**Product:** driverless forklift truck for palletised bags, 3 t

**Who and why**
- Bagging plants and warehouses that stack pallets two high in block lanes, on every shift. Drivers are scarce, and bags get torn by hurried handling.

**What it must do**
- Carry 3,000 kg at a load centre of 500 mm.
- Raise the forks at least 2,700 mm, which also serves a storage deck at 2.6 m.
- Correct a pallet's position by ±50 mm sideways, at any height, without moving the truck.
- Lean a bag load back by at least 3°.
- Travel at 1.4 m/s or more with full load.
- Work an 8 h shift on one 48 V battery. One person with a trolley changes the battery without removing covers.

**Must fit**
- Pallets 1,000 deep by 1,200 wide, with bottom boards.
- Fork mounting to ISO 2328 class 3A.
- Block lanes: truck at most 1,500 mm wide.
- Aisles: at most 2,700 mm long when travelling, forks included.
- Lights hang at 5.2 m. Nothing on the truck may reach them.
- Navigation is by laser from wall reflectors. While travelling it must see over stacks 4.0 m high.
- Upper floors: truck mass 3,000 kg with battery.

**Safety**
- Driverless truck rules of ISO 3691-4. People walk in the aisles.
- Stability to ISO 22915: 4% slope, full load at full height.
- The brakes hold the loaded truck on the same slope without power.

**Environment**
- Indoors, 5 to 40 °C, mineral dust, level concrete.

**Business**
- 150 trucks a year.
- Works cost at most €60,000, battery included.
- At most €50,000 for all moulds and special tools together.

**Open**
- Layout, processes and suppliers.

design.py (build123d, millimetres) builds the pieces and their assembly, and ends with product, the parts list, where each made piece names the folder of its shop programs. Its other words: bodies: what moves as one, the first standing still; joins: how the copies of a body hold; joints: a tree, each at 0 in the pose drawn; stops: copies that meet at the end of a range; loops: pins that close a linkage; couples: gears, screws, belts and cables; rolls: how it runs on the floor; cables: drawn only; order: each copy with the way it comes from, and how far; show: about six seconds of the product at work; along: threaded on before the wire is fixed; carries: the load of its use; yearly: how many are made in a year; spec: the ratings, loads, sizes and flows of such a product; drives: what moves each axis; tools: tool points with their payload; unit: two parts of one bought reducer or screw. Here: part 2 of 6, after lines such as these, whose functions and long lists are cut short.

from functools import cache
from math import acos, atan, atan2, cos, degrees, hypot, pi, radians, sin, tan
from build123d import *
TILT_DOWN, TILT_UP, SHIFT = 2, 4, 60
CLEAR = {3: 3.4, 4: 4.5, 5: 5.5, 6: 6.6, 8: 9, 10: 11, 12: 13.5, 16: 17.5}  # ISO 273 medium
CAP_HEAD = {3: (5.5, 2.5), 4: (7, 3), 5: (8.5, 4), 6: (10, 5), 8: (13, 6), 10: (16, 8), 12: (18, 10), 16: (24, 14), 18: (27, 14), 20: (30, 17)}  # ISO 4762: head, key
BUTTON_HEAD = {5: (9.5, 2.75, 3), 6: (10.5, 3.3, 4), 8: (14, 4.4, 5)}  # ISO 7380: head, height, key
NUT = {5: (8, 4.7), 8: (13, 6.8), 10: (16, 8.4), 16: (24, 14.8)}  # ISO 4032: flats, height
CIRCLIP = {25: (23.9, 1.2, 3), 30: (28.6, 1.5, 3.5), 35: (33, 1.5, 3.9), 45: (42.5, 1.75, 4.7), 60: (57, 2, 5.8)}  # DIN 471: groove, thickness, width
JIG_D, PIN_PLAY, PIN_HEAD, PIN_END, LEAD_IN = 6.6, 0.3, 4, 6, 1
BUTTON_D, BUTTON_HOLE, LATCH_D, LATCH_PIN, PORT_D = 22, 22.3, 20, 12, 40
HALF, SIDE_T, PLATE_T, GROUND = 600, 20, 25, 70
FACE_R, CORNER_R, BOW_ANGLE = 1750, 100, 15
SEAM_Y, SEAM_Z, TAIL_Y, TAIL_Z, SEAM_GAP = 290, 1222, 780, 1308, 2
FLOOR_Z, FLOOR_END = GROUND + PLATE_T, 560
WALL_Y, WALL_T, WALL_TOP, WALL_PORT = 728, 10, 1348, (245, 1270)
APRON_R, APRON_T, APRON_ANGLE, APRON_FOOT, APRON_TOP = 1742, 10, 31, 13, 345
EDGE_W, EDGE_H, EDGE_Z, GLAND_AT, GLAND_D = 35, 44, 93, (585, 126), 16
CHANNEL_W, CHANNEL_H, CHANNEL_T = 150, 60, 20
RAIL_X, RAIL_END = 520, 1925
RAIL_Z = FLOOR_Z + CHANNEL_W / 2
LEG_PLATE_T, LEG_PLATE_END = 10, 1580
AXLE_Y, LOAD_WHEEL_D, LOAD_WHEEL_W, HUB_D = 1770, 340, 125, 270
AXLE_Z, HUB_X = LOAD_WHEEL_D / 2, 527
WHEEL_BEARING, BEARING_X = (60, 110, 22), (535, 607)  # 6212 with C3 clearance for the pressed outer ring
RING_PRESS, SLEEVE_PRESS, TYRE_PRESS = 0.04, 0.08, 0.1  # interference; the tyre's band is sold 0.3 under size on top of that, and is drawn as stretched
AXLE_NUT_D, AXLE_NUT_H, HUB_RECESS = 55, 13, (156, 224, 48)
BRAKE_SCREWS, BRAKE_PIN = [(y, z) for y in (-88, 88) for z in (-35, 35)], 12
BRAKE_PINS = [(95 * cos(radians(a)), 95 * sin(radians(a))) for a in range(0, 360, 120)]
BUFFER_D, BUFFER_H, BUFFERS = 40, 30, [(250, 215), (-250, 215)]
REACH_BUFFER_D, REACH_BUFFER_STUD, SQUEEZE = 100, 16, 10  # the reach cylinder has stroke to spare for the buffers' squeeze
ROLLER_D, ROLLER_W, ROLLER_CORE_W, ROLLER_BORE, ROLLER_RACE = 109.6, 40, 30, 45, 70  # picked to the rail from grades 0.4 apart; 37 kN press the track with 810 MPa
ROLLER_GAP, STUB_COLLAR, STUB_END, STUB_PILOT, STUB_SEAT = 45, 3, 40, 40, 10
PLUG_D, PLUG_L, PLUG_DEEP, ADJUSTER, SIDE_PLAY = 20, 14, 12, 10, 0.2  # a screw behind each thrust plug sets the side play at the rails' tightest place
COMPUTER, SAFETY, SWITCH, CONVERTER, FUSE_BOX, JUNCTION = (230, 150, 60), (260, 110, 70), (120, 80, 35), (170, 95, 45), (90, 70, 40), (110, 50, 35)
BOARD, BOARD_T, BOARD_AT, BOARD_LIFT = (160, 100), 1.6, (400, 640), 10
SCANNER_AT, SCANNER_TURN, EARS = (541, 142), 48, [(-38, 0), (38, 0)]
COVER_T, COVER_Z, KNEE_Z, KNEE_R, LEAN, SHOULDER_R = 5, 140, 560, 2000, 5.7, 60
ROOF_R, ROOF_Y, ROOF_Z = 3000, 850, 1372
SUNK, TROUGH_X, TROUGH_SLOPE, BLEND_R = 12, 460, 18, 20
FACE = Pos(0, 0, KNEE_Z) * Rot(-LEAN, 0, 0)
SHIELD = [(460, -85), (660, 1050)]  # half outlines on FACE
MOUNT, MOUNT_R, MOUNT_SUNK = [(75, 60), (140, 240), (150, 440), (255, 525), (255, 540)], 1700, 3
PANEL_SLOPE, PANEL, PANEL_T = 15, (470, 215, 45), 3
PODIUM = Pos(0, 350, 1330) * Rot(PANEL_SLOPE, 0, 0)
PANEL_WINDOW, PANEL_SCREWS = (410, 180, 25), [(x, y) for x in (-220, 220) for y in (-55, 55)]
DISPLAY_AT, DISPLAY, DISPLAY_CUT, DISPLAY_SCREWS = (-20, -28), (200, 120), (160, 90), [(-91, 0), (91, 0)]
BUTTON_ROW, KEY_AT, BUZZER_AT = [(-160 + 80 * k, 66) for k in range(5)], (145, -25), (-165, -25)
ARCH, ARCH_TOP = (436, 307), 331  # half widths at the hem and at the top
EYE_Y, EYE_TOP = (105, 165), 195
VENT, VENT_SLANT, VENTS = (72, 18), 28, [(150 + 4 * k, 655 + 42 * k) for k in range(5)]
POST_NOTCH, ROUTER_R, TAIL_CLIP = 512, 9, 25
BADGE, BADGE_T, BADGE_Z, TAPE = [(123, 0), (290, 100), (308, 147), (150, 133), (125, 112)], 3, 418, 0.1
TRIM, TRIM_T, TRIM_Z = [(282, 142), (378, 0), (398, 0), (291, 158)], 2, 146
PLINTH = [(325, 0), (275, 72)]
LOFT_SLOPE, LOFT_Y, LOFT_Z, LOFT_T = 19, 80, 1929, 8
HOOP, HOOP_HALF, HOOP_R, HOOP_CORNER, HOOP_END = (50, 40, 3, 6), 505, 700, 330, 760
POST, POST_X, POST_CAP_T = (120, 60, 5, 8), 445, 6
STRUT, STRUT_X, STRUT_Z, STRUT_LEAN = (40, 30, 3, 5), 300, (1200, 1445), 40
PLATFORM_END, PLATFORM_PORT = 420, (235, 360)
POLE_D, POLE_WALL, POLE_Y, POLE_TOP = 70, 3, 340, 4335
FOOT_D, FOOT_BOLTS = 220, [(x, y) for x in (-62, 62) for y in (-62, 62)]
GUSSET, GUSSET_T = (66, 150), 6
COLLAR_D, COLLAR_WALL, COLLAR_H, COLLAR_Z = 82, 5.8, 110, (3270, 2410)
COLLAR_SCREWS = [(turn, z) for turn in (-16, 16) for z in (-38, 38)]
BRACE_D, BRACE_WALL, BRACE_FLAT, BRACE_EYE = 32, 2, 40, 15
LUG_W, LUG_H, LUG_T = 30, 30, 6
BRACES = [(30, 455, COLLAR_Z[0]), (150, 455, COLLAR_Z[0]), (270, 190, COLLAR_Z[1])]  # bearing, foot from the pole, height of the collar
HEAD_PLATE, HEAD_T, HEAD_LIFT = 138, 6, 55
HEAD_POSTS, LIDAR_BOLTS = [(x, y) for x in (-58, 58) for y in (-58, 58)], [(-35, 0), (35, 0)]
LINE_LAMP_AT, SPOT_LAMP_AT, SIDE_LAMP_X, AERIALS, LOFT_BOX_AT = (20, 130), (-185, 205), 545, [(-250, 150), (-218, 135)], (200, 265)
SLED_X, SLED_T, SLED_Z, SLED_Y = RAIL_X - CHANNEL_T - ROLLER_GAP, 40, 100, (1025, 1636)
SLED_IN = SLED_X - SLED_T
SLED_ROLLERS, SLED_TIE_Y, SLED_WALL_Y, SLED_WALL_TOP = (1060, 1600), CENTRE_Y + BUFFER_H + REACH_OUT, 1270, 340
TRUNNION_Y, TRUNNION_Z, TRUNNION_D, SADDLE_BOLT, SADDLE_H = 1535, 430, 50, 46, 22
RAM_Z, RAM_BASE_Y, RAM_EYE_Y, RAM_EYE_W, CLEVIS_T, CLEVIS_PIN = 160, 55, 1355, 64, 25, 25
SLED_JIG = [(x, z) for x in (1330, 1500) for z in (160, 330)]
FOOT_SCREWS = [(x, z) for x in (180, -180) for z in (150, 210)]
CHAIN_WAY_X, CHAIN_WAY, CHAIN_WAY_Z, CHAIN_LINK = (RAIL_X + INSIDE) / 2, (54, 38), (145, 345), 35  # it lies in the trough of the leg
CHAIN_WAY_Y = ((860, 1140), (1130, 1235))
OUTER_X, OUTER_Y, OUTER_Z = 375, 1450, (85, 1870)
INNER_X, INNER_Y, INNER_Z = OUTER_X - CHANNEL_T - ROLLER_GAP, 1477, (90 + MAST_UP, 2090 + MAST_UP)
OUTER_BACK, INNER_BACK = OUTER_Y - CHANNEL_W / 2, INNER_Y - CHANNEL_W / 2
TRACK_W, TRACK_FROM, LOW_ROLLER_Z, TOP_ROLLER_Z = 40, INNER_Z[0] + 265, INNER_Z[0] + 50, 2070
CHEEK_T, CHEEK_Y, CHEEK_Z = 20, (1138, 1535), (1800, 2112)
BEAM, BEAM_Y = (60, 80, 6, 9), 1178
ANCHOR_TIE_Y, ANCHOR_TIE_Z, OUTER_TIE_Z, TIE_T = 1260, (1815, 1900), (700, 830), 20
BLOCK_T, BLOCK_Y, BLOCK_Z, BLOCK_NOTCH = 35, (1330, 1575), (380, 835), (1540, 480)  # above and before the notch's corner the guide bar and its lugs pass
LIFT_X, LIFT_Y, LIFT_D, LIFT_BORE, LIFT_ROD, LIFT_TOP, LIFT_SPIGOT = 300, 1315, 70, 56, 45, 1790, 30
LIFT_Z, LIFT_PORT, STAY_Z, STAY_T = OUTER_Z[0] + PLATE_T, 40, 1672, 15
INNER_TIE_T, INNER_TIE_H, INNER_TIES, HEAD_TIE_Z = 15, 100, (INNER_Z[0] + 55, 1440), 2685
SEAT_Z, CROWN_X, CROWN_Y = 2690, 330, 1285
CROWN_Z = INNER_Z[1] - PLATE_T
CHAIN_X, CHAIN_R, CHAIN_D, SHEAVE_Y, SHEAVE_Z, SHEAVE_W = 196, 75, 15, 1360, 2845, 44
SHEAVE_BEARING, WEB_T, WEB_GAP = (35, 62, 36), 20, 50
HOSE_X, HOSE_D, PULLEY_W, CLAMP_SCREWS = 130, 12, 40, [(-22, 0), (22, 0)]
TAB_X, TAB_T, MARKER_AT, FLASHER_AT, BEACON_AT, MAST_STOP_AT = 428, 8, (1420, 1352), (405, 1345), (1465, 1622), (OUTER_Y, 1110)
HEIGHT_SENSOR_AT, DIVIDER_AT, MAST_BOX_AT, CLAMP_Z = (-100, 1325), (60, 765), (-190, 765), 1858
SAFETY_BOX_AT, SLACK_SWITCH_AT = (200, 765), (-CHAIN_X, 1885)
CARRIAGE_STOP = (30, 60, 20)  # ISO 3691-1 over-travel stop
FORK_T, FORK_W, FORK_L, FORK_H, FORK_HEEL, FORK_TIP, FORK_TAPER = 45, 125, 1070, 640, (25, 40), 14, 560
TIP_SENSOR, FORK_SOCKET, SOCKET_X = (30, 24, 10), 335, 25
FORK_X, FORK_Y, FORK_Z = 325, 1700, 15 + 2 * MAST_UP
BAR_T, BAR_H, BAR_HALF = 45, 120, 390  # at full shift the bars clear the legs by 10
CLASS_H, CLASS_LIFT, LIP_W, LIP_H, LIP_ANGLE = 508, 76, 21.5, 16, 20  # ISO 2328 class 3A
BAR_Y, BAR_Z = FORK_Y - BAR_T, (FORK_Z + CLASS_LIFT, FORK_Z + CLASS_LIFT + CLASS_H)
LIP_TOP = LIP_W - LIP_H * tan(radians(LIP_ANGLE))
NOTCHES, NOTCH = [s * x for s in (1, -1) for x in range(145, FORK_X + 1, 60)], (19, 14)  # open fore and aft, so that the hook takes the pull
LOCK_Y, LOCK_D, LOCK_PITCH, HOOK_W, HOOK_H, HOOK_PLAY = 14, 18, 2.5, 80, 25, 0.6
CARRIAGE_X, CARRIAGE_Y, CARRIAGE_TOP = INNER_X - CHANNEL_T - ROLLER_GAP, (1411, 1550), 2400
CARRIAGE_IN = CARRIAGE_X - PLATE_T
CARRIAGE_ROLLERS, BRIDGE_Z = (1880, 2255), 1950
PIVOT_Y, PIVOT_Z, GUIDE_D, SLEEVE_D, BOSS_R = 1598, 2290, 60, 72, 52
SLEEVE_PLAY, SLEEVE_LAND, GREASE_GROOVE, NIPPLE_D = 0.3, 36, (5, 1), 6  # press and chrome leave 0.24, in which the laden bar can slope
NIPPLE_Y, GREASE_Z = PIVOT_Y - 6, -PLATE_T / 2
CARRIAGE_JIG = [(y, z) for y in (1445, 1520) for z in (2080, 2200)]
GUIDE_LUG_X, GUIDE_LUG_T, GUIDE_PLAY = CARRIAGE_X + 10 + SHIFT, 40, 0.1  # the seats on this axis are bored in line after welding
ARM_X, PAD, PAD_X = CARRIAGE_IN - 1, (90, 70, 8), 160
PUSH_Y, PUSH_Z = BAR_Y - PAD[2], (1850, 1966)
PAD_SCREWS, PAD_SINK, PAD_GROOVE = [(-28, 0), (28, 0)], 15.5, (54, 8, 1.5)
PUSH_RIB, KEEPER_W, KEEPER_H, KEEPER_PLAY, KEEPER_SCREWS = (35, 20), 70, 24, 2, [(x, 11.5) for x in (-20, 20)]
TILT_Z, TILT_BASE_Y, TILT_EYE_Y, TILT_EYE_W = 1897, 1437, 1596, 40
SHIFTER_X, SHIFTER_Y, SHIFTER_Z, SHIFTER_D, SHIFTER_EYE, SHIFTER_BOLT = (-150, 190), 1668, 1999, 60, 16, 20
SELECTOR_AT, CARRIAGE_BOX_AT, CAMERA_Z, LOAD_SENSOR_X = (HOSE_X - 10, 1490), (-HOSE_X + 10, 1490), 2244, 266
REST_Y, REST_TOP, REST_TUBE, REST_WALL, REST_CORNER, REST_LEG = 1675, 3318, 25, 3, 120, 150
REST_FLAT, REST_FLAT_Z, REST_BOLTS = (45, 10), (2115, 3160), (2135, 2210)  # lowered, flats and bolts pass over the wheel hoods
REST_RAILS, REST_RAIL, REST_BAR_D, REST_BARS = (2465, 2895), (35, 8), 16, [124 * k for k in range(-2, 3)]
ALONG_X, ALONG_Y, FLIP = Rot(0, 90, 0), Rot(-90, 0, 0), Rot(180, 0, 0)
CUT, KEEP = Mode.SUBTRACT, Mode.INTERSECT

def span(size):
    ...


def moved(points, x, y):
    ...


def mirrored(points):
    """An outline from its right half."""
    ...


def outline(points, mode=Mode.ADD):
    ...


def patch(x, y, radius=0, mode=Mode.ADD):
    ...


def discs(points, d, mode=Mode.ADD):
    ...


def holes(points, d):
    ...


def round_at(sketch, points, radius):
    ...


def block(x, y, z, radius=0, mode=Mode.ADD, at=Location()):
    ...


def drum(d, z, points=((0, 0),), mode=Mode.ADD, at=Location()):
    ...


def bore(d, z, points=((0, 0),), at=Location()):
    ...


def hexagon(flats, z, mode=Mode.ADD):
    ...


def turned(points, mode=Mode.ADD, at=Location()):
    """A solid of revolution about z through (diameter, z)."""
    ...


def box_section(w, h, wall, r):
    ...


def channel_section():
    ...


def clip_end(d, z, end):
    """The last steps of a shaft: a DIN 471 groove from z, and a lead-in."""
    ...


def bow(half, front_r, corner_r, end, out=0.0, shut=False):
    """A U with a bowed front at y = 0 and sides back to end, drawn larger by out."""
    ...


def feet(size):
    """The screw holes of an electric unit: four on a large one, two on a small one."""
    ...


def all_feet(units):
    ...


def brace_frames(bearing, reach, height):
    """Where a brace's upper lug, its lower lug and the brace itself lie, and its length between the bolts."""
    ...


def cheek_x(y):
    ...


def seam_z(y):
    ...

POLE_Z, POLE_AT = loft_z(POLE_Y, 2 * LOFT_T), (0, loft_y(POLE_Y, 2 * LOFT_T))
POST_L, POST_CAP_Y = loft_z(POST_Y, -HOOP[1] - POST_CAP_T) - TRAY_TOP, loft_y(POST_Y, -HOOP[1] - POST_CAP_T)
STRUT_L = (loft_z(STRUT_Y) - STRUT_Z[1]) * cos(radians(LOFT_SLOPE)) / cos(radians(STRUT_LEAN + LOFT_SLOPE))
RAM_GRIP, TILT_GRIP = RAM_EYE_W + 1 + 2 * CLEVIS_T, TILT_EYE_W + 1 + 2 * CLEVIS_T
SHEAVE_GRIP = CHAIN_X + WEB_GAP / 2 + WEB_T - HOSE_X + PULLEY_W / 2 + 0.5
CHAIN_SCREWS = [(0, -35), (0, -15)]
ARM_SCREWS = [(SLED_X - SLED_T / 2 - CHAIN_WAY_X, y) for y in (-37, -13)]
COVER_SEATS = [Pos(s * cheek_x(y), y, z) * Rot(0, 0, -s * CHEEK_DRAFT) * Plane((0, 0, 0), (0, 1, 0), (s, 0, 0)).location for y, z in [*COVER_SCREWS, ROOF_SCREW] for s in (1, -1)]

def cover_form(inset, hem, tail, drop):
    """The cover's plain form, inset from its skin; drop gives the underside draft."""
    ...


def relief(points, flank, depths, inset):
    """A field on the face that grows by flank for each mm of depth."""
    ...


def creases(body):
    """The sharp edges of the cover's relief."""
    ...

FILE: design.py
@cache
def cover_body(inset, hem=COVER_Z, tail=TAIL_Y, drop=0):
    """The form with its sunken shield and trough, the badge's mount with its tongue, and the panel's podium."""
    with BuildPart(mode=Mode.PRIVATE) as mount:
        add(relief(MOUNT, 2, (0, 75), inset))
        drum(2 * (MOUNT_R - inset), (-100, 800), [(0, MOUNT_SUNK + MOUNT_R)], KEEP, FACE)
    with BuildPart(mode=Mode.PRIVATE) as podium:  # it runs out level toward the rear to leave the tool
        x, ridge = PANEL[0] / 2 + 12 - inset / 6, (PODIUM * Pos(0, PANEL[1] / 2 + 4, -inset)).position
        for down in (0, 120):
            with BuildSketch(Plane(PODIUM).offset(-inset - down / 3)):
                patch(span(2 * (x + down)), (PANEL[0] / 2 - PANEL[1] / 2 - x - down, 300), PANEL[2] + x - PANEL[0] / 2 + down)
        loft(ruled=True)
        split(bisect_by=Plane.XZ.offset(-ridge.Y))
        extrude(podium.faces().sort_by(Axis.Y)[-1], tail - ridge.Y - 1, dir=(0, 1, 0.02))
    with BuildPart(mode=Mode.PRIVATE) as body:
        add(cover_form(inset, hem, tail, drop))
        add(relief(SHIELD, -3, (-15, 120), inset), mode=CUT)
        with BuildSketch(Plane.XZ.offset(-ROOF_Y)):  # the trough between the shoulders
            z, run = ROOF_Z - inset / cos(radians(TROUGH_SLOPE)), 1 / tan(radians(TROUGH_SLOPE))
            outline(mirrored([(TROUGH_X - 60 * run, z - 60), (TROUGH_X + 10 * run, z + 10)]))
        revolve(axis=Axis((0, ROOF_Y, ROOF_Z - ROOF_R), (1, 0, 0)), revolution_arc=20, mode=CUT)
        fillet([body.edges().sort_by_distance((x, 140, 1260))[0] for x in (-400, 400)], SHOULDER_R - inset)
        add(cover_form(inset + SUNK, hem, tail, drop))
        fillet(creases(body), BLEND_R)
        add([mount.part, podium.part])
        fillet(creases(body), BLEND_R)
    return body.part


def cover_side_cuts():
    """In y and z: the seam to the side plate, the scanner's eye and the vents."""
    with BuildSketch(mode=Mode.PRIVATE) as cuts:
        outline([(SEAM_Y, COVER_Z - 30), (TAIL_Y + 30, COVER_Z - 30), (TAIL_Y + 30, seam_z(TAIL_Y + 30)), (SEAM_Y, SEAM_Z)])
        fillet(cuts.vertices(), ROUTER_R)
        patch(EYE_Y, (COVER_Z - 30, EYE_TOP), ROUTER_R)
        with Locations(*VENTS):
            SlotOverall(*VENT, rotation=VENT_SLANT)
    return cuts.sketch


def cover_arch():
    """In x and z: the arch that shows the apron."""
    flare = (ARCH[0] - ARCH[1]) / (ARCH_TOP - COVER_Z)
    with BuildSketch(mode=Mode.PRIVATE) as cut:
        outline(mirrored([(ARCH[0] + 30 * flare, COVER_Z - 30), (ARCH[1], ARCH_TOP)]))
        fillet(cut.vertices(), ROUTER_R)
    return cut.sketch


def cover_roof_cuts():
    """In x and y: the clipped corners, the window under the control panel, and the notch for the posts."""
    x = cheek_x(TAIL_Y) - TAIL_CLIP
    with BuildSketch(mode=Mode.PRIVATE) as cuts:
        outline([(x - 30, TAIL_Y + 30), (x + 60, TAIL_Y + 30), (x + 60, TAIL_Y - 60)])
        fillet(cuts.vertices(), ROUTER_R)
        mirror(about=Plane.YZ)
        with Locations((0, PODIUM.position.Y)):
            RectangleRounded(*PANEL_WINDOW)
        patch(span(2 * POST_NOTCH), (WALL_Y - SEAM_GAP, TAIL_Y + 30), ROUTER_R)
    return cuts.sketch


def make_cover():
    with BuildPart() as part:
        add(cover_body(0))
        add(cover_body(COVER_T, COVER_Z - 40, TAIL_Y + 40, 40), mode=CUT)
        extrude(Plane.YZ * cover_side_cuts(), HALF + 50, both=True, mode=CUT)
        extrude(Plane.XZ * cover_arch(), CORNER_R, both=True, mode=CUT)
        extrude(Plane.XY.offset(SEAM_Z) * cover_roof_cuts(), 200, mode=CUT)
        bore(CLEAR[5], span(4 * COVER_T), PANEL_SCREWS, PODIUM)
        with Locations(*COVER_SEATS):
            Cylinder(CLEAR[6] / 2, 4 * COVER_T, mode=CUT)
    return part.part


def wrapped(points, radius, t):
    """A plate of that outline, rolled to lie on a drum whose axis is along z at y = radius; its edges stand square to it."""
    with BuildPart(mode=Mode.PRIVATE) as shell:
        with BuildSketch(Plane.XZ):
            outline(mirrored(points))
        extrude(amount=-radius / 4)
        drum(2 * radius, span(1000), [(0, radius)], KEEP)
    return Solid.thicken(shell.faces().filter_by(GeomType.CYLINDER)[0], t)


def make_badge_plate():
    with BuildPart() as part:
        add(wrapped(BADGE, MOUNT_R, BADGE_T))
    return part.part


def make_apron_trim():
    with BuildPart() as part:
        add(wrapped(TRIM, APRON_R, TRIM_T))
    return part.part


def make_apron_plinth():
    with BuildPart() as part:
        add(wrapped(PLINTH, APRON_R, TRIM_T))
    return part.part


def make_control_panel():
    with BuildPart() as part:
        with BuildSketch():
            RectangleRounded(*PANEL)
            with Locations(DISPLAY_AT):
                RectangleRounded(DISPLAY_CUT[0] + 0.6, DISPLAY_CUT[1] + 0.6, 3, mode=CUT)
            holes([*BUTTON_ROW, KEY_AT, BUZZER_AT], BUTTON_HOLE)  # IEC 60947-5-1, 22 mm
            holes(PANEL_SCREWS + moved(DISPLAY_SCREWS, *DISPLAY_AT), CLEAR[5])
        extrude(amount=PANEL_T)
    return part.part


# ======== Upper frame and pole
def mitre(z, angle, keep):
    """Saws the part through its axis at z; the cut rises by angle toward +y."""
    split(bisect_by=Plane(Pos(0, 0, z) * Rot(angle, 0, 0)), keep=keep)


def make_post():
    with BuildPart() as part:
        with BuildSketch():
            box_section(*POST)
        extrude(amount=POST_L + 50)
        mitre(POST_L, -LOFT_SLOPE, Keep.BOTTOM)
    return part.part


def make_post_cap():
    with BuildPart() as part:
        with BuildSketch():
            patch((-POST[0] / 2 - 6, SIDE_LAMP_X - POST_X + 22), span(78), 8)
            holes([(SIDE_LAMP_X - POST_X, 0)], CLEAR[8])
            holes([(-30, 0)], 7)  # vents the post
        extrude(amount=POST_CAP_T)
    return part.part


def make_hoop():
    path = bow(HOOP_HALF, HOOP_R, HOOP_CORNER, HOOP_END, -HOOP[0] / 2)
    with BuildPart() as part:
        with BuildSketch(Plane.XZ.offset(-HOOP_END)):
            with Locations((HOOP_HALF - HOOP[0] / 2, 0)):
                box_section(*HOOP)
        sweep(path=path)
    return part.part


def make_platform():
    with BuildPart() as part:
        with BuildSketch() as flat:
            add(bow(HOOP_HALF, HOOP_R, HOOP_CORNER, HOOP_END, -12, shut=True))
            outline(mirrored([(HOOP_HALF, 0), (HOOP_HALF, 200), (STRUT_X + 40, PLATFORM_END)]), KEEP)
            round_at(flat, mirrored([(STRUT_X + 40, PLATFORM_END)]), 30)
            holes([POLE_AT, PLATFORM_PORT], PORT_D)
            holes(moved(FOOT_BOLTS, *POLE_AT) + AERIALS, 8)
            holes([LINE_LAMP_AT, SPOT_LAMP_AT], CLEAR[8])
            holes(moved(feet(JUNCTION), *LOFT_BOX_AT), 6)
        extrude(amount=LOFT_T)
    return part.part


def make_brace_shelf():
    with BuildPart() as part:
        with BuildSketch():
            RectangleRounded(140, 90, 15)
        extrude(amount=LOFT_T)
    return part.part


def make_strut_foot():
    with BuildPart() as part:
        with BuildSketch():
            box_section(*STRUT)
        extrude(amount=STRUT_Z[1])
        mitre(STRUT_Z[1] - STRUT_Z[0], STRUT_LEAN / 2, Keep.BOTTOM)
    return part.part


def make_strut():
    with BuildPart() as part:
        with BuildSketch():
            box_section(*STRUT)
        extrude(amount=STRUT_L + 50, both=True)
        mitre(0, -STRUT_LEAN / 2, Keep.TOP)
        mitre(STRUT_L, -STRUT_LEAN - LOFT_SLOPE, Keep.BOTTOM)
    return part.part


def make_pole():
    with BuildPart() as part:
        drum(POLE_D, (-50, POLE_TOP - POLE_Z))
        bore(POLE_D - 2 * POLE_WALL, (-50, POLE_TOP - POLE_Z))
        mitre(0, -LOFT_SLOPE, Keep.TOP)
    return part.part


def make_pole_foot():
    with BuildPart() as part:
        with BuildSketch():
            Circle(FOOT_D / 2)
            holes([(0, 0)], PORT_D)
            holes(FOOT_BOLTS, CLEAR[8])
        extrude(amount=LOFT_T)
    return part.part


def gusset(rise):
    """A rib between pole and foot; its base climbs by rise for each mm outward."""
    w, h = GUSSET
    with BuildPart() as part:
        with BuildSketch():
            outline([(0, 12), (8, 8 * rise), (w, w * rise), (w, w * rise + 10), (8, h - rise * POLE_D / 2), (0, h - rise * POLE_D / 2)])
        extrude(amount=GUSSET_T)
    return part.part


def make_side_gusset():
    return gusset(0)


def make_front_gusset():
    return gusset(tan(radians(LOFT_SLOPE)))


def make_rear_gusset():
    return gusset(-tan(radians(LOFT_SLOPE)))


def make_pole_collar():
    with BuildPart() as part:
        drum(COLLAR_D, span(COLLAR_H))
        bore(COLLAR_D - 2 * COLLAR_WALL, span(COLLAR_H))
        for turn, z in COLLAR_SCREWS:
            bore(6, (0, COLLAR_D), at=Pos(0, 0, z) * Rot(0, 0, turn) * ALONG_X)
    return part.part


def make_brace_lug():
    with BuildPart() as part:
        with BuildSketch():
            Circle(LUG_W / 2)
            outline(mirrored([(LUG_W / 2 + 8, -LUG_H), (LUG_W / 2, 0)]))
            holes([(0, 0)], CLEAR[8])
        extrude(amount=LUG_T)
    return part.part


def brace(between):
    """A tube with both ends pressed flat and pierced."""
    middle, wide, round_from = between / 2 + BRACE_EYE, pi * (BRACE_D - BRACE_WALL) / 2 + BRACE_WALL, BRACE_FLAT + 1.2 * BRACE_D
    with BuildPart() as part:
        with BuildSketch():
            SlotOverall(wide, 2 * BRACE_WALL)
        extrude(amount=BRACE_FLAT)
        with BuildSketch(Plane.XY.offset(BRACE_FLAT)):
            SlotOverall(wide, 2 * BRACE_WALL)
        with BuildSketch(Plane.XY.offset(round_from)):
            Circle(BRACE_D / 2)
        loft()
        drum(BRACE_D, (round_from, middle))
        bore(BRACE_D - 2 * BRACE_WALL, (round_from, middle))
        bore(CLEAR[8], span(BRACE_D), [(0, -BRACE_EYE)], ALONG_Y)
        mirror(about=Plane.XY.offset(middle))
    return part.part


def make_long_brace():
    return brace(brace_frames(*BRACES[0])[3])


def make_short_brace():
    return brace(brace_frames(*BRACES[2])[3])


def make_pole_cap():
    with BuildPart() as part:
        with BuildSketch():
            RectangleRounded(HEAD_PLATE, HEAD_PLATE, 10)
            holes([(0, 0)], PORT_D)
            holes(HEAD_POSTS, 6)
        extrude(amount=HEAD_T)
    return part.part


def make_levelling_plate():  # the shims that level it on its standoffs are left out
    with BuildPart() as part:
        with BuildSketch():
            RectangleRounded(HEAD_PLATE, HEAD_PLATE, 10)
            holes(HEAD_POSTS + LIDAR_BOLTS, CLEAR[6])
        extrude(amount=HEAD_T)
    return part.part


# ======== Reach carriage
def stub(collar):
    """A roller's axle: pilot, collar, journal with its circlip groove, a socket for the thrust plug and the thread of its adjuster."""
    end = STUB_END + collar - STUB_COLLAR
    with BuildPart() as part:
        turned([(0, -STUB_SEAT), (STUB_PILOT - 2, -STUB_SEAT), (STUB_PILOT, 1 - STUB_SEAT), (STUB_PILOT, 0), (58, 0), (58, collar), (ROLLER_BORE, collar), *clip_end(ROLLER_BORE, collar + ROLLER_CORE_W, end),
                (PLUG_D + 1, end), (PLUG_D, end - 0.5), (PLUG_D, end - PLUG_DEEP), (0, end - PLUG_DEEP)])
        bore(ADJUSTER, span(2 * STUB_SEAT))
        bore(CLEAR[ADJUSTER], (STUB_SEAT, end))
    return part.part


def make_roller_stub():
    return stub(STUB_COLLAR)


def make_top_stub():
    return stub(STUB_COLLAR + CHANNEL_T)


def make_thrust_plug():
    d = PLUG_D - 0.08
    with BuildPart() as part:
        turned([(0, 0), (d - 2, 0), (d, 1), (d, PLUG_L - 1), (d - 2, PLUG_L), (0, PLUG_L)])
    return part.part


def make_sled_side():
    (back, front), shelf = SLED_Y, CHAIN_WAY_Z[1] - LEG_PLATE_T
    with BuildPart() as part:
        with BuildSketch() as flat:
            corners = [(back, SLED_Z), (front, SLED_Z), (front, 250), (TRUNNION_Y + 70, TRUNNION_Z), (TRUNNION_Y - 70, TRUNNION_Z), (CHAIN_WAY_Y[1][0] + 10, shelf), (back, shelf)]
            outline(corners)
            round_at(flat, corners, 12)
            holes([(TRUNNION_Y, TRUNNION_Z)], TRUNNION_D)
            holes(SLED_JIG, JIG_D)
            holes([(y, RAIL_Z) for y in SLED_ROLLERS], STUB_PILOT + PIN_PLAY)
        extrude(amount=SLED_T)
        bore(12, (TRUNNION_Z - 28, TRUNNION_Z), [(TRUNNION_Y + s * SADDLE_BOLT, -SLED_T / 2) for s in (1, -1)], ALONG_Y)
        bore(8, (shelf - 18, shelf), [(CHAIN_WAY_Y[1][0] + y, -SLED_T / 2) for _, y in ARM_SCREWS], ALONG_Y)
    return part.part


def make_sled_tie():
    with BuildPart() as part:
        with BuildSketch():
            patch(span(2 * SLED_IN), (SLED_Z + 10, 310))
            patch(span(90), (0, RAM_Z + 115), 25, CUT)  # clears the reach cylinder
            with Locations((SLED_IN, 0), (-SLED_IN, 0)):  # for a spanner on the rollers' adjusters
                patch(span(200), (0, RAIL_Z + 25), 20, CUT)
        extrude(amount=PLATE_T)
    return part.part


def make_sled_wall():
    with BuildPart() as part:
        with BuildSketch():
            patch(span(2 * SLED_IN), (SLED_Z, SLED_WALL_TOP))
            patch(span(RAM_EYE_W + 12), (RAM_Z - 33, RAM_Z + 43), 10, CUT)  # drawn in, the cylinder and its feed tube enter
            holes(FOOT_SCREWS, CLEAR[16])
        extrude(amount=PLATE_T)
    return part.part


def clevis(reach, radius=26, root=26):
    """A cylinder's lug: its pin at the origin, its root at y = -reach."""
    with BuildPart() as part:
        with BuildSketch():
            Circle(radius)
            outline(mirrored([(root, -reach), (radius, 0)]))
            holes([(0, 0)], CLEVIS_PIN + PIN_PLAY)
        extrude(amount=CLEVIS_T)
    return part.part


def make_floor_lug():
    return clevis(RAM_Z - FLOOR_Z, root=32)


def make_sled_lug():
    return clevis(RAM_EYE_Y - SLED_WALL_Y, root=40)


def pin(d, grip):
    with BuildPart() as part:
        turned([(0, -PIN_HEAD), (d + 6, -PIN_HEAD), (d + 7, 0.5 - PIN_HEAD), (d + 7, 0), (d, 0), *clip_end(d, grip, grip + PIN_END), (0, grip + PIN_END)])
    return part.part


def make_reach_pin():
    return pin(CLEVIS_PIN, RAM_GRIP)


def make_saddle_cap():
    with BuildPart() as part:
        with BuildSketch():
            Circle(TRUNNION_D / 2 + 14)
            patch(span(2 * SADDLE_BOLT + 30), (0, SADDLE_H))
            patch(span(200), (-100, 0), mode=CUT)
            holes([(0, 0)], TRUNNION_D)
        extrude(amount=SLED_T)
        bore(CLEAR[12], (0, SADDLE_H), [(s * SADDLE_BOLT, -SLED_T / 2) for s in (1, -1)], ALONG_Y)
    return part.part


def make_chain_arm():
    with BuildPart() as part:
        with BuildSketch() as flat:
            patch((SLED_IN - CHAIN_WAY_X, CHAIN_WAY[0] / 2), (-50, 0))
            fillet(flat.vertices().group_by(Axis.X)[-1], 6)
            holes(CHAIN_SCREWS, 6)
            holes(ARM_SCREWS, CLEAR[8])
        extrude(amount=LEG_PLATE_T)
    return part.part


# ======== Outer mast
def make_outer_rail():
    with BuildPart() as part:
        with BuildSketch():
            channel_section()
        extrude(amount=OUTER_Z[1] - OUTER_Z[0])
        bore(6, (0, 12), [(0, OUTER_Z[0] - MAST_STOP_AT[1] + u) for u, _ in EARS], ALONG_Y)
    return part.part


def make_mast_foot():
    with BuildPart() as part:
        with BuildSketch():
            patch((RAM_GRIP / 2 + 12, OUTER_X), (SLED_WALL_Y, OUTER_BACK))
            holes([(LIFT_X, LIFT_Y)], CLEAR[12])
            holes([(-HEIGHT_SENSOR_AT[0], HEIGHT_SENSOR_AT[1] + u) for u, _ in EARS], 6)
        extrude(amount=PLATE_T)
    return part.part


def make_foot_gusset():  # it carries the lift cylinder's thrust into the rail
    with BuildPart() as part:
        with BuildSketch():
            outline([(SLED_WALL_Y + 4, 0), (OUTER_BACK - 10, 0), (OUTER_BACK, 10), (OUTER_BACK, 200), (OUTER_BACK - 15, 200), (SLED_WALL_Y + 4, 25)])
        extrude(amount=TIE_T)
    return part.part


def make_foot_block():
    with BuildPart() as part:
        with BuildSketch() as flat:
            patch(span(100), (LIFT_Z, 240))
            fillet(flat.vertices().group_by(Axis.Y)[-1], 15)
            holes([(0, z) for _, z in FOOT_SCREWS[:2]], 16)
        extrude(amount=PLATE_T)
    return part.part


def make_outer_tie():
    with BuildPart() as part:
        with BuildSketch():
            patch(span(2 * OUTER_X), OUTER_TIE_Z)
            holes(moved(EARS, *DIVIDER_AT) + all_feet({JUNCTION: [MAST_BOX_AT, SAFETY_BOX_AT]}), 6)
        extrude(amount=TIE_T)
    return part.part


def make_mast_block():
    with BuildPart() as part:
        with BuildSketch():
            patch(BLOCK_Y, BLOCK_Z, 10)
            patch((BLOCK_NOTCH[0], BLOCK_Y[1] + 30), (BLOCK_NOTCH[1], BLOCK_Z[1] + 30), 10, CUT)
            holes([(TRUNNION_Y, TRUNNION_Z)], STUB_PILOT + PIN_PLAY)
        extrude(amount=BLOCK_T)
    return part.part


def make_trunnion():
    d, collar = TRUNNION_D - 0.1, SLED_IN - OUTER_X - BLOCK_T - 0.5
    end = collar + SLED_T + 8
    with BuildPart() as part:
        turned([(0, -30), (STUB_PILOT - 2, -30), (STUB_PILOT, -29), (STUB_PILOT, 0), (64, 0), (64, collar), (d, collar), (d, end - 2), (d - 4, end), (0, end)])
    return part.part


def make_mast_cheek():
    (back, front), (low, top) = CHEEK_Y, CHEEK_Z
    with BuildPart() as part:
        with BuildSketch() as flat:
            outline([(back + 95, low), (front, low), (front, top + 15), (back, top + 4), (back, top - 120)])
            fillet(flat.vertices(), 14)
            holes([(INNER_Y, TOP_ROLLER_Z)], STUB_PILOT + PIN_PLAY)
        extrude(amount=CHEEK_T)
    return part.part


def make_top_beam():
    with BuildPart() as part:
        with BuildSketch():
            box_section(*BEAM)
        extrude(amount=2 * OUTER_X)
    return part.part


def make_anchor_tie():
    with BuildPart() as part:
        with BuildSketch():
            patch(span(2 * OUTER_X), ANCHOR_TIE_Z)
            holes([(s * HOSE_X + u, CLAMP_Z) for s in (1, -1) for u, _ in CLAMP_SCREWS] + moved(EARS, *SLACK_SWITCH_AT), 6)
        extrude(amount=TIE_T)
    return part.part


def make_anchor_lug():
    with BuildPart() as part:
        with BuildSketch():
            Circle(24)
            outline(mirrored([(32, ANCHOR_TIE_Y - SHEAVE_Y + CHAIN_R), (24, 0)]))
            holes([(0, 0)], CLEAR[16])
        extrude(amount=PLATE_T)
    return part.part


def make_cylinder_stay():
    rail, lamp = OUTER_BACK - LIFT_Y, (FLASHER_AT[0] - LIFT_X, FLASHER_AT[1] - LIFT_Y)
    with BuildPart() as part:
        with BuildSketch():
            Circle(LIFT_D / 2 + STAY_T)
            outline([(0, 0), (35, -35), (lamp[0], lamp[1] - 22), (lamp[0], lamp[1] + 22), (OUTER_X - LIFT_X, rail), (OUTER_X - CHANNEL_H - LIFT_X, rail)])
            discs([lamp], 44)
            holes([(0, 0)], LIFT_D + PIN_PLAY)
            holes([lamp], CLEAR[8])
        extrude(amount=STAY_T)
    return part.part


def make_lamp_tab():
    with BuildPart() as part:
        with BuildSketch():
            Circle(22)
            patch((OUTER_X - TAB_X, 0), span(44))
            holes([(0, 0)], CLEAR[8])
        extrude(amount=TAB_T)
    return part.part


# ======== Inner mast
def inner_rail(hand):
    with BuildPart() as part:
        with BuildSketch():
            channel_section()
        extrude(amount=INNER_Z[1] - INNER_Z[0])
        bore(STUB_PILOT + PIN_PLAY, (0, CHANNEL_T), [(hand * (OUTER_Y - INNER_Y), INNER_Z[0] - LOW_ROLLER_Z)], ALONG_Y)
    return part.part


def make_right_inner_rail():
    return inner_rail(1)


def make_left_inner_rail():
    return inner_rail(-1)


def make_roller_track():
    with BuildPart() as part:
        block(span(TRACK_W), span(CHANNEL_T), (0, INNER_Z[1] - TRACK_FROM))
    return part.part


def make_carriage_stop():
    with BuildPart() as part:
        block(span(CARRIAGE_STOP[0]), span(CARRIAGE_STOP[1]), (0, CARRIAGE_STOP[2]), 3)
    return part.part


def make_inner_tie():
    with BuildPart() as part:
        block(span(2 * INNER_X - 20), span(INNER_TIE_H), (0, INNER_TIE_T), 8)
    return part.part


def make_head_tie():
    with BuildPart() as part:
        with BuildSketch():
            RectangleRounded(2 * INNER_X - 20, INNER_TIE_H, 8)
            with GridLocations(130, 0, 3, 1):
                SlotOverall(90, 42, mode=CUT)
        extrude(amount=INNER_TIE_T)
    return part.part


def make_crown_plate():
    with BuildPart() as part:
        with BuildSketch() as flat:
            patch(span(2 * CROWN_X + 20), (CROWN_Y, INNER_BACK))
            fillet(flat.vertices().group_by(Axis.Y)[0], 40)
        extrude(amount=PLATE_T)
    return part.part


def make_rod_seat():
    tie, web = INNER_BACK - INNER_TIE_T - LIFT_Y, CHAIN_X + WEB_GAP / 2 - LIFT_X
    with BuildPart() as part:
        with BuildSketch() as flat:
            outline([(web, tie), (web, 0), (-25, -34), (38, -34), (38, tie - 15), (10, tie - 15), (0, tie)])
            round_at(flat, [(-25, -34), (38, -34)], 20)
            holes([(0, 0)], LIFT_SPIGOT + PIN_PLAY)
        extrude(amount=PLATE_T)
    return part.part


def make_outer_web():
    rail, top, low = INNER_BACK - INNER_TIE_T - SHEAVE_Y, CROWN_Z - SHEAVE_Z, SEAT_Z + PLATE_T - SHEAVE_Z
    with BuildPart() as part:
        with BuildSketch():
            outline([(-42, low), (rail, low), (rail, low + 30), (40, low + 50), (40, top), (-60, top)])
            holes([(0, 0)], SHEAVE_BEARING[0] + PIN_PLAY)
        extrude(amount=WEB_T)
    return part.part


def make_inner_web():
    with BuildPart() as part:
        with BuildSketch():
            Circle(40)
            outline([(-40, 0), (40, 0), (40, CROWN_Z - SHEAVE_Z), (-60, CROWN_Z - SHEAVE_Z)])
            holes([(0, 0)], SHEAVE_BEARING[0] + PIN_PLAY)
        extrude(amount=WEB_T)
    return part.part


def make_head_rib():
    with BuildPart() as part:
        block((0, 66), (SEAT_Z + PLATE_T - CROWN_Z, 0), (0, 10))
    return part.part


def make_chain_sheave():
    floor, rim, w, seat, wide = 2 * CHAIN_R - CHAIN_D, 2 * CHAIN_R + 10, SHEAVE_W / 2, SHEAVE_BEARING[1] - RING_PRESS, SHEAVE_BEARING[2]
    with BuildPart() as part:
        turned([(56, -w), (rim - 2, -w), (rim, 1 - w), (rim, -16), (floor, -16), (floor, 16), (rim, 16), (rim, w - 1), (rim - 2, w), (seat + 2, w), (seat, w - 1), (seat, -wide / 2), (56, -wide / 2)])
    return part.part


def make_sheave_spacer():
    with BuildPart() as part:
        drum(45, (0, (WEB_GAP - SHEAVE_BEARING[2]) / 2 - 0.1))
        bore(SHEAVE_BEARING[0] + PIN_PLAY, (0, WEB_GAP))
    return part.part


def make_hose_pulley():
    floor, rim, w, hole = 2 * CHAIN_R - HOSE_D, 2 * CHAIN_R + 10, PULLEY_W / 2, SHEAVE_BEARING[0] + 0.2
    with BuildPart() as part:
        turned([(hole + 1, -w), (rim - 2, -w), (rim, 1 - w), (rim, -14), (floor, -14), (floor, 14), (rim, 14), (rim, w - 1), (rim - 2, w), (hole + 1, w), (hole, w - 0.5), (hole, 0.5 - w)])
    return part.part


def make_sheave_pin():
    return pin(SHEAVE_BEARING[0], SHEAVE_GRIP)

# ======== Fork carriage, tilt frame, shift frame
def make_roller_plate():
    back, front = CARRIAGE_Y
    with BuildPart() as part:
        with BuildSketch() as flat:
            corners = [(back, BAR_Z[0]), (front, BAR_Z[0]), (front, PIVOT_Z - 150), (PIVOT_Y + 20, PIVOT_Z - 45), (PIVOT_Y, PIVOT_Z + BOSS_R), (front, PIVOT_Z + BOSS_R), (front, CARRIAGE_TOP), (back, CARRIAGE_TOP)]
            outline(corners)
            round_at(flat, corners[:3] + corners[5:], 15)
            discs([(PIVOT_Y, PIVOT_Z)], 2 * BOSS_R)
            holes([(PIVOT_Y, PIVOT_Z)], SLEEVE_D + GUIDE_PLAY)
            holes(CARRIAGE_JIG, JIG_D)
            holes([(INNER_Y, z) for z in CARRIAGE_ROLLERS], STUB_PILOT + PIN_PLAY)
        extrude(amount=PLATE_T)
        bore(NIPPLE_D, (PIVOT_Z, PIVOT_Z + BOSS_R), [(NIPPLE_Y, -PLATE_T / 2)], ALONG_Y)
    return part.part


def make_carriage_bridge():
    with BuildPart() as part:
        with BuildSketch():
            patch(span(2 * CARRIAGE_IN), CARRIAGE_Y)
            holes([(s * CHAIN_X, SHEAVE_Y + CHAIN_R) for s in (1, -1)], CLEAR[16])
            holes(moved(EARS, *SELECTOR_AT) + moved(feet(JUNCTION), *CARRIAGE_BOX_AT), 6)
        extrude(amount=PLATE_T)
    return part.part


def make_carriage_tie():
    with BuildPart() as part:
        block(span(2 * CARRIAGE_IN), span(90), (0, TIE_T))
    return part.part


def make_bridge_lug():
    return clevis(BRIDGE_Z - TILT_Z)


def make_push_lug():
    return clevis(PUSH_Y - PLATE_T - TILT_EYE_Y, root=22)


def make_tilt_pin():
    return pin(CLEVIS_PIN, TILT_GRIP)


def make_tilt_arm():
    face, low = PUSH_Y - PLATE_T - PIVOT_Y, PUSH_Z[0] - PIVOT_Z
    with BuildPart() as part:
        with BuildSketch():
            Circle(BOSS_R)
            outline([(-45, 0), (-22, low), (face, low), (face, 0)])
            holes([(0, 0)], SLEEVE_D - SLEEVE_PRESS)
        extrude(amount=PLATE_T)
    return part.part


def make_push_plate():
    with BuildPart() as part:
        with BuildSketch():
            patch(span(2 * ARM_X), PUSH_Z)
            with Locations((PAD_X, TILT_Z), (-PAD_X, TILT_Z)):
                holes(PAD_SCREWS, 6)
                holes([(0, 0)], NIPPLE_D)
        extrude(amount=PLATE_T)
    return part.part


def make_push_rib():
    with BuildPart() as part:
        block(span(PUSH_RIB[0]), span(PUSH_RIB[1]), span(2 * (ARM_X - PLATE_T)))
    return part.part


def make_keeper():  # under the lower bar, it hooks behind the tilt frame's lower rib
    rib, low = -PAD[2] - PLATE_T - PUSH_RIB[0] - KEEPER_PLAY, PUSH_Z[0] - BAR_Z[0] - LIP_H - KEEPER_PLAY
    with BuildPart() as part:
        with BuildSketch() as flat:
            outline([(1, 0), (22, 0), (22, -KEEPER_H), (rib - 12, -KEEPER_H), (rib - 12, 8), (rib, 8), (rib, low), (1, low)])
            round_at(flat, [(rib, low), (1, low)], 3)
        extrude(amount=KEEPER_W)
        bore(CLEAR[10], (-KEEPER_H, 0), [(y, x - KEEPER_W / 2) for x, y in KEEPER_SCREWS], ALONG_Y)
    return part.part


def make_slide_pad():
    with BuildPart() as part:
        block(span(PAD[0]), span(PAD[1]), (0, PAD[2]), 6)
        with Locations(*[(x, y, PAD[2]) for x, y in PAD_SCREWS]):
            CounterSinkHole(CLEAR[6] / 2, PAD_SINK / 2, counter_sink_angle=90)
        with BuildSketch(Plane.XY.offset(PAD[2])):  # grease groove, fed through the push plate
            SlotOverall(*PAD_GROOVE[:2], rotation=90)
        extrude(amount=-PAD_GROOVE[2], mode=CUT)
        bore(CLEAR[6], (0, PAD[2]))
    return part.part


def make_shifter_lug():
    with BuildPart() as part:
        with BuildSketch():
            Circle(26)
            outline(mirrored([(40, PUSH_Y - PLATE_T - SHIFTER_Y), (40, PUSH_Y - SHIFTER_Y), (26, 0)]))
            holes([(0, 0)], SHIFTER_BOLT)
        extrude(amount=SHIFTER_Z - SHIFTER_EYE / 2 - PUSH_Z[1])
    return part.part


def make_shifter_block():
    with BuildPart() as part:
        with BuildSketch():
            patch(span(56), (-19, 25), 5)
            holes([(0, 0)], SHIFTER_BOLT)
        extrude(amount=SHIFTER_Z - SHIFTER_EYE / 2 - BAR_Z[0] - BAR_H)
    return part.part


def make_pivot_sleeve():  # it bears on a short land; its pressed end is relieved
    flange, end, hole = GUIDE_LUG_X - SHIFT - CARRIAGE_X - 0.3, ARM_X - PLATE_T - CARRIAGE_X - 0.3, GUIDE_D + SLEEVE_PLAY
    land, (wide, deep) = flange - 1 - SLEEVE_LAND, GREASE_GROOVE
    with BuildPart() as part:
        turned([(hole + 2, end), (SLEEVE_D - 1, end), (SLEEVE_D, end + 1.5), (SLEEVE_D, 0), (84, 0), (84, flange - 1), (82, flange),
                (hole + 2, flange), (hole, flange - 1), (hole, land), (hole + 1, land - 3), (hole + 1, end + 0.5)])
        with BuildSketch(Plane.XZ):  # grease grooves outside and inside
            with Locations(((SLEEVE_D - deep) / 2, GREASE_Z), ((hole + deep) / 2, GREASE_Z)):
                Rectangle(deep, wide)
        revolve(mode=CUT)
        bore(3.5, (0, SLEEVE_D), [(-GREASE_Z, 0)], ALONG_X)
    return part.part


def make_guide_bar():
    half = clip_end(GUIDE_D, GUIDE_LUG_X + GUIDE_LUG_T, GUIDE_LUG_X + GUIDE_LUG_T + 8)
    with BuildPart() as part:
        turned([(0, -half[-1][1]), *[(d, -z) for d, z in reversed(half)], *half, (0, half[-1][1])])
    return part.part


BAR_SECTION = [(0, 0), (-LIP_TOP, 0), (-LIP_W, -LIP_H), (-BAR_T, -LIP_H), (-BAR_T, -BAR_H), (0, -BAR_H)]  # ISO 2328 class 3 lip


def make_upper_bar():
    with BuildPart() as part:
        with BuildSketch():
            outline(BAR_SECTION)
        extrude(amount=BAR_HALF, both=True)
        with Locations(*[(0, 0, x) for x in NOTCHES]):
            Box(2 * LIP_W, 2 * NOTCH[1], NOTCH[0], mode=CUT)
        bore(6, (-BAR_T, 14 - BAR_T), [(u, CAMERA_Z - BAR_Z[1]) for u, _ in EARS], ALONG_X)
    return part.part


def make_lower_bar():
    with BuildPart() as part:
        with BuildSketch():
            outline(BAR_SECTION)
        extrude(amount=BAR_HALF, both=True)
        bore(10, (-LIP_H - 20, -LIP_H), [(y - BAR_T, x) for x, y in KEEPER_SCREWS], ALONG_Y)
        bore(6, (-BAR_H, 14 - BAR_H), [(-BAR_T / 2, LOAD_SENSOR_X + u) for u, _ in EARS], ALONG_Y)
    return part.part


def make_end_post():
    with BuildPart() as part:
        with BuildSketch():
            patch((BAR_Y, FORK_Y), (BAR_Z[0] + BAR_H, BAR_Z[1] - BAR_H))
            holes([(REST_Y, z) for z in REST_BOLTS], 12)
        extrude(amount=PLATE_T)
    return part.part


def make_guide_lug():
    with BuildPart() as part:
        with BuildSketch():
            patch((BAR_Y, FORK_Y - 2), (BAR_Z[0] + BAR_H, BAR_Z[1] - BAR_H))
            discs([(PIVOT_Y, PIVOT_Z)], 88)
            outline([(PIVOT_Y - 33, PIVOT_Z - 28), (BAR_Y, PIVOT_Z - 130), (BAR_Y, PIVOT_Z + 34), (PIVOT_Y, PIVOT_Z + 43)])
            holes([(BAR_Y, BAR_Z[1] - BAR_H)], 10)  # clears the upper bar's edge
            holes([(PIVOT_Y, PIVOT_Z)], GUIDE_D + GUIDE_PLAY)
        extrude(amount=GUIDE_LUG_T)
        bore(8, (PIVOT_Y - GUIDE_D, PIVOT_Y), [(-GUIDE_LUG_T / 2, PIVOT_Z)], ALONG_X)
    return part.part


def make_fork():
    """A forged arm with an upset heel and ISO 2328 class 3A hooks. The heel's outer corner is the origin; the blade runs along x and the shank along y."""
    tip, throat, top = FORK_T + FORK_L, LIP_TOP + PIN_PLAY, CLASS_LIFT + CLASS_H
    nose = throat + (LIP_H - 2) * tan(radians(LIP_ANGLE))
    with BuildPart() as part:
        with BuildSketch() as side:
            outline([(0, 0), (tip - FORK_TAPER, 0), (tip, FORK_T - FORK_TIP), (tip, FORK_T), (FORK_T, FORK_T), (FORK_T, FORK_H), (0, FORK_H)])
            round_at(side, [(FORK_T, FORK_T)], FORK_HEEL[0])
            round_at(side, [(0, 0)], FORK_HEEL[1])
        extrude(amount=FORK_W / 2, both=True)
        with BuildSketch() as hooks:
            outline(moved([(0, 0), (0, HOOK_H), (-BAR_T, HOOK_H), (-BAR_T, 2 - LIP_H), (-nose, 2 - LIP_H), (-throat, 0)], 0, top))
            round_at(hooks, [(-BAR_T, top + HOOK_H)], 12)
            outline(moved([(0, -HOOK_PLAY), (-LIP_TOP - 2, -HOOK_PLAY), (-LIP_W - 1, LIP_H - 4), (-40, LIP_H - 4), (-40, -15), (-20, -32), (0, -32)], 0, CLASS_LIFT))
        extrude(amount=HOOK_W / 2, both=True)
        bore(LOCK_D, (top - LIP_H, top + HOOK_H), [(-LOCK_Y, 0)], ALONG_Y)
        bore(14, (0, 10), [(-SOCKET_X, FORK_SOCKET), (SOCKET_X, FORK_SOCKET)], ALONG_X)  # M12 sockets of the tip's sensor: the inner one is used, clear of the guide lug, and the other is plugged
        add(make_fork_tip_sensor(), mode=CUT)
    return part.part


def make_fork_tip_sensor():
    tip, (long, wide, high) = FORK_T + FORK_L, TIP_SENSOR
    with BuildPart() as part:
        block((tip - long, tip), (FORK_T - 2 - high, FORK_T - 2), span(wide))
    return part.part


def make_rest_flat():
    with BuildPart() as part:
        with BuildSketch():
            patch(span(REST_FLAT[0]), (0, REST_FLAT_Z[1] - REST_FLAT_Z[0]), 10)
            holes([(0, z - REST_FLAT_Z[0]) for z in REST_BOLTS], CLEAR[12])
        extrude(amount=REST_FLAT[1])
    return part.part


def make_rest_hoop():
    x, low = BAR_HALF - REST_TUBE / 2, -REST_CORNER - REST_LEG
    with BuildPart() as part:
        with BuildLine():
            FilletPolyline((x, low), (x, 0), (-x, 0), (-x, low), radius=REST_CORNER)
        with BuildSketch(Plane.XZ.offset(-low)):
            discs([(x, 0)], REST_TUBE)
            holes([(x, 0)], REST_TUBE - 2 * REST_WALL)
        sweep()
    return part.part


def make_rest_rail():
    with BuildPart() as part:
        with BuildSketch():
            Rectangle(2 * BAR_HALF, REST_RAIL[0])
            holes([(x, 0) for x in REST_BARS], REST_BAR_D + PIN_PLAY)
        extrude(amount=REST_RAIL[1])
    return part.part


def make_rest_bar():
    with BuildPart() as part:
        drum(REST_BAR_D, (0, REST_TOP - REST_TUBE / 2 - REST_RAILS[0]))
    return part.part


# ======== Standard parts
@cache
def make_cap_screw(d, length):
    head, key = CAP_HEAD[d]
    with BuildPart() as part:
        drum(d, (-length, 0))
        drum(head, (0, d))
        hexagon(key, (0.45 * d, d), CUT)
    return part.part


@cache
def make_button_screw(d, length):
    head, high, key = BUTTON_HEAD[d]
    with BuildPart() as part:
        turned([(0, -length), (d, -length), (d, 0), (head, 0), (head, 0.15 * high), (0.85 * head, 0.55 * high), (0.48 * head, high), (0, high)])
        hexagon(key, (0.35 * high, high), CUT)
    return part.part


@cache
def make_sunk_screw(d, length):
    with BuildPart() as part:
        turned([(0, -length), (d, -length), (d, -0.62 * d), (2.24 * d, 0), (0, 0)])
        hexagon(2 * d / 3, (-0.4 * d, 0), CUT)
    return part.part


@cache
def make_set_screw(d, length):
    with BuildPart() as part:
        turned([(0, -length), (d - 3, -length), (d, 1.5 - length), (d, 0), (0, 0)])
        hexagon(d / 2, (-d / 2, 0), CUT)
    return part.part


@cache
def make_nut(d):
    with BuildPart() as part:
        hexagon(NUT[d][0], (0, NUT[d][1]))
        bore(d, (0, NUT[d][1]))
    return part.part


@cache
def make_circlip(d):
    groove, thick, wide = CIRCLIP[d]
    eyes = [(s * (wide / 2 + 2), -groove / 2 - 1.6) for s in (1, -1)]
    with BuildPart() as part:
        with BuildSketch():
            discs([(0, 0.2 * wide)], groove + 1.6 * wide)
            discs(eyes, 6)
            holes([(0, 0)], groove)
            patch(span(wide), (-d, 0), mode=CUT)
            holes(eyes, 2)
        extrude(amount=thick)
    return part.part


def race(inner, hole, parting, outside, width, overhang=0):
    """One ring of a sealed bearing; the inner one carries the rolling elements as a rib."""
    rib = (outside - parting) / 3
    with BuildPart() as part:
        if inner:
            turned([(hole, 0), (parting, 0), (parting, 0.3 * width), (parting + rib, 0.3 * width), (parting + rib, 0.7 * width), (parting, 0.7 * width), (parting, width), (hole, width)])
        else:
            d, low, high, end = parting + 0.1, 0.3 * width - 0.05, 0.7 * width + 0.05, width + overhang
            turned([(d, 0), (outside - 2, 0), (outside, 1), (outside, end - 1), (outside - 2, end), (d, end), (d, high), (d + rib, high), (d + rib, low), (d, low)])
    return part.part


def make_roller_core():
    return race(True, ROLLER_BORE, ROLLER_RACE, ROLLER_D, ROLLER_CORE_W)


def make_roller():
    return race(False, ROLLER_BORE, ROLLER_RACE, ROLLER_D, ROLLER_CORE_W, ROLLER_W - ROLLER_CORE_W)


def make_wheel_inner_ring():
    return race(True, WHEEL_BEARING[0], 84, *WHEEL_BEARING[1:])


def make_wheel_outer_ring():
    return race(False, WHEEL_BEARING[0], 84, *WHEEL_BEARING[1:])


def make_sheave_inner_ring():
    return race(True, SHEAVE_BEARING[0], 48, *SHEAVE_BEARING[1:])


def make_sheave_outer_ring():
    return race(False, SHEAVE_BEARING[0], 48, *SHEAVE_BEARING[1:])


def ring(hole, outside, width):
    with BuildPart() as part:
        drum(outside, (0, width))
        bore(hole, (0, width))
    return part.part


def make_axle_nut():
    with BuildPart() as part:
        add(ring(AXLE_NUT_D, 75, AXLE_NUT_H))
        with PolarLocations(37.5, 4):
            Box(6, 7, 3 * AXLE_NUT_H, mode=CUT)
    return part.part


def tyre(seat, d, w):
    with BuildPart() as part:
        turned([(seat, 0), (d - 14, 2), (d, 9), (d, w - 9), (d - 14, w - 2), (seat, w)])
    return part.part


def make_load_tyre():
    return tyre(HUB_D, LOAD_WHEEL_D, LOAD_WHEEL_W)


def make_wheel_brake():  # it lies in the hub's inner hollow
    with BuildPart() as part:
        turned([(162, 0), (218, 0), (218, 44), (214, 46), (203, 46), (203, 38.2), (212.4, 38.2), (212.4, 31.8), (167.6, 31.8), (167.6, 38.2), (177, 38.2), (177, 46), (166, 46), (162, 44)])
        bore(8, (0, 14), BRAKE_SCREWS)
    return part.part


def make_wheel_brake_disc():
    with BuildPart() as part:
        turned([(168, 32), (212, 32), (212, 38), (168, 38)])
        drum(BRAKE_PIN, (38, HUB_X - RAIL_X + HUB_RECESS[2] + 13), BRAKE_PINS)
        chamfer(part.edges().group_by(Axis.Z)[-1], LEAD_IN)
    return part.part


def make_grease_nipple():  # DIN 71412 A
    with BuildPart() as part:
        turned([(0, -5.5), (NIPPLE_D, -5.5), (NIPPLE_D, 3), (4.8, 5), (6.5, 7.5), (4, 10), (0, 10)])
        hexagon(7, (0, 3))
    return part.part


def make_cable_gland():
    with BuildPart() as part:
        turned([(0, -10), (GLAND_D, -10), (GLAND_D, 8), (19, 8), (19, 18), (12, 23), (0, 23)])
        hexagon(19, (0, 5))
        bore(5, (-10, 23))
    return part.part


def buffer(tapped, d=BUFFER_D, thread=8):
    with BuildPart() as part:
        turned([(0, -18), (thread, -18), (thread, 0), (d, 0), (d, BUFFER_H), (0, BUFFER_H)])
        if tapped:
            bore(thread, (BUFFER_H - 12, BUFFER_H))
    return part.part


def make_reach_buffer():
    return buffer(False, REACH_BUFFER_D, REACH_BUFFER_STUD)


def make_battery_buffer():
    return buffer(False)


def make_pump_buffer():
    return buffer(True)


def spacer(d, flats, high, stud):
    with BuildPart() as part:
        hexagon(flats, (0, high))
        drum(d, (-stud, 0))
        bore(d, (high - 2 * d, high))
    return part.part


def make_board_spacer():
    return spacer(3, 5.5, BOARD_LIFT, 6)


def make_lidar_spacer():
    return spacer(6, 10, HEAD_LIFT, 8)


def grommet(wall):
    with BuildPart() as part:
        turned([(32, -2), (46, -2), (46, 0), (PORT_D, 0), (PORT_D, wall), (43, wall), (41, wall + 2), (32, wall + 2)])
    return part.part


def make_grommet():
    return grommet(WALL_T)


def make_deck_grommet():
    return grommet(PLATE_T)


def make_platform_grommet():
    return grommet(LOFT_T)


def make_pole_grommet():
    return grommet(2 * LOFT_T)


def make_cap_grommet():
    return grommet(HEAD_T)
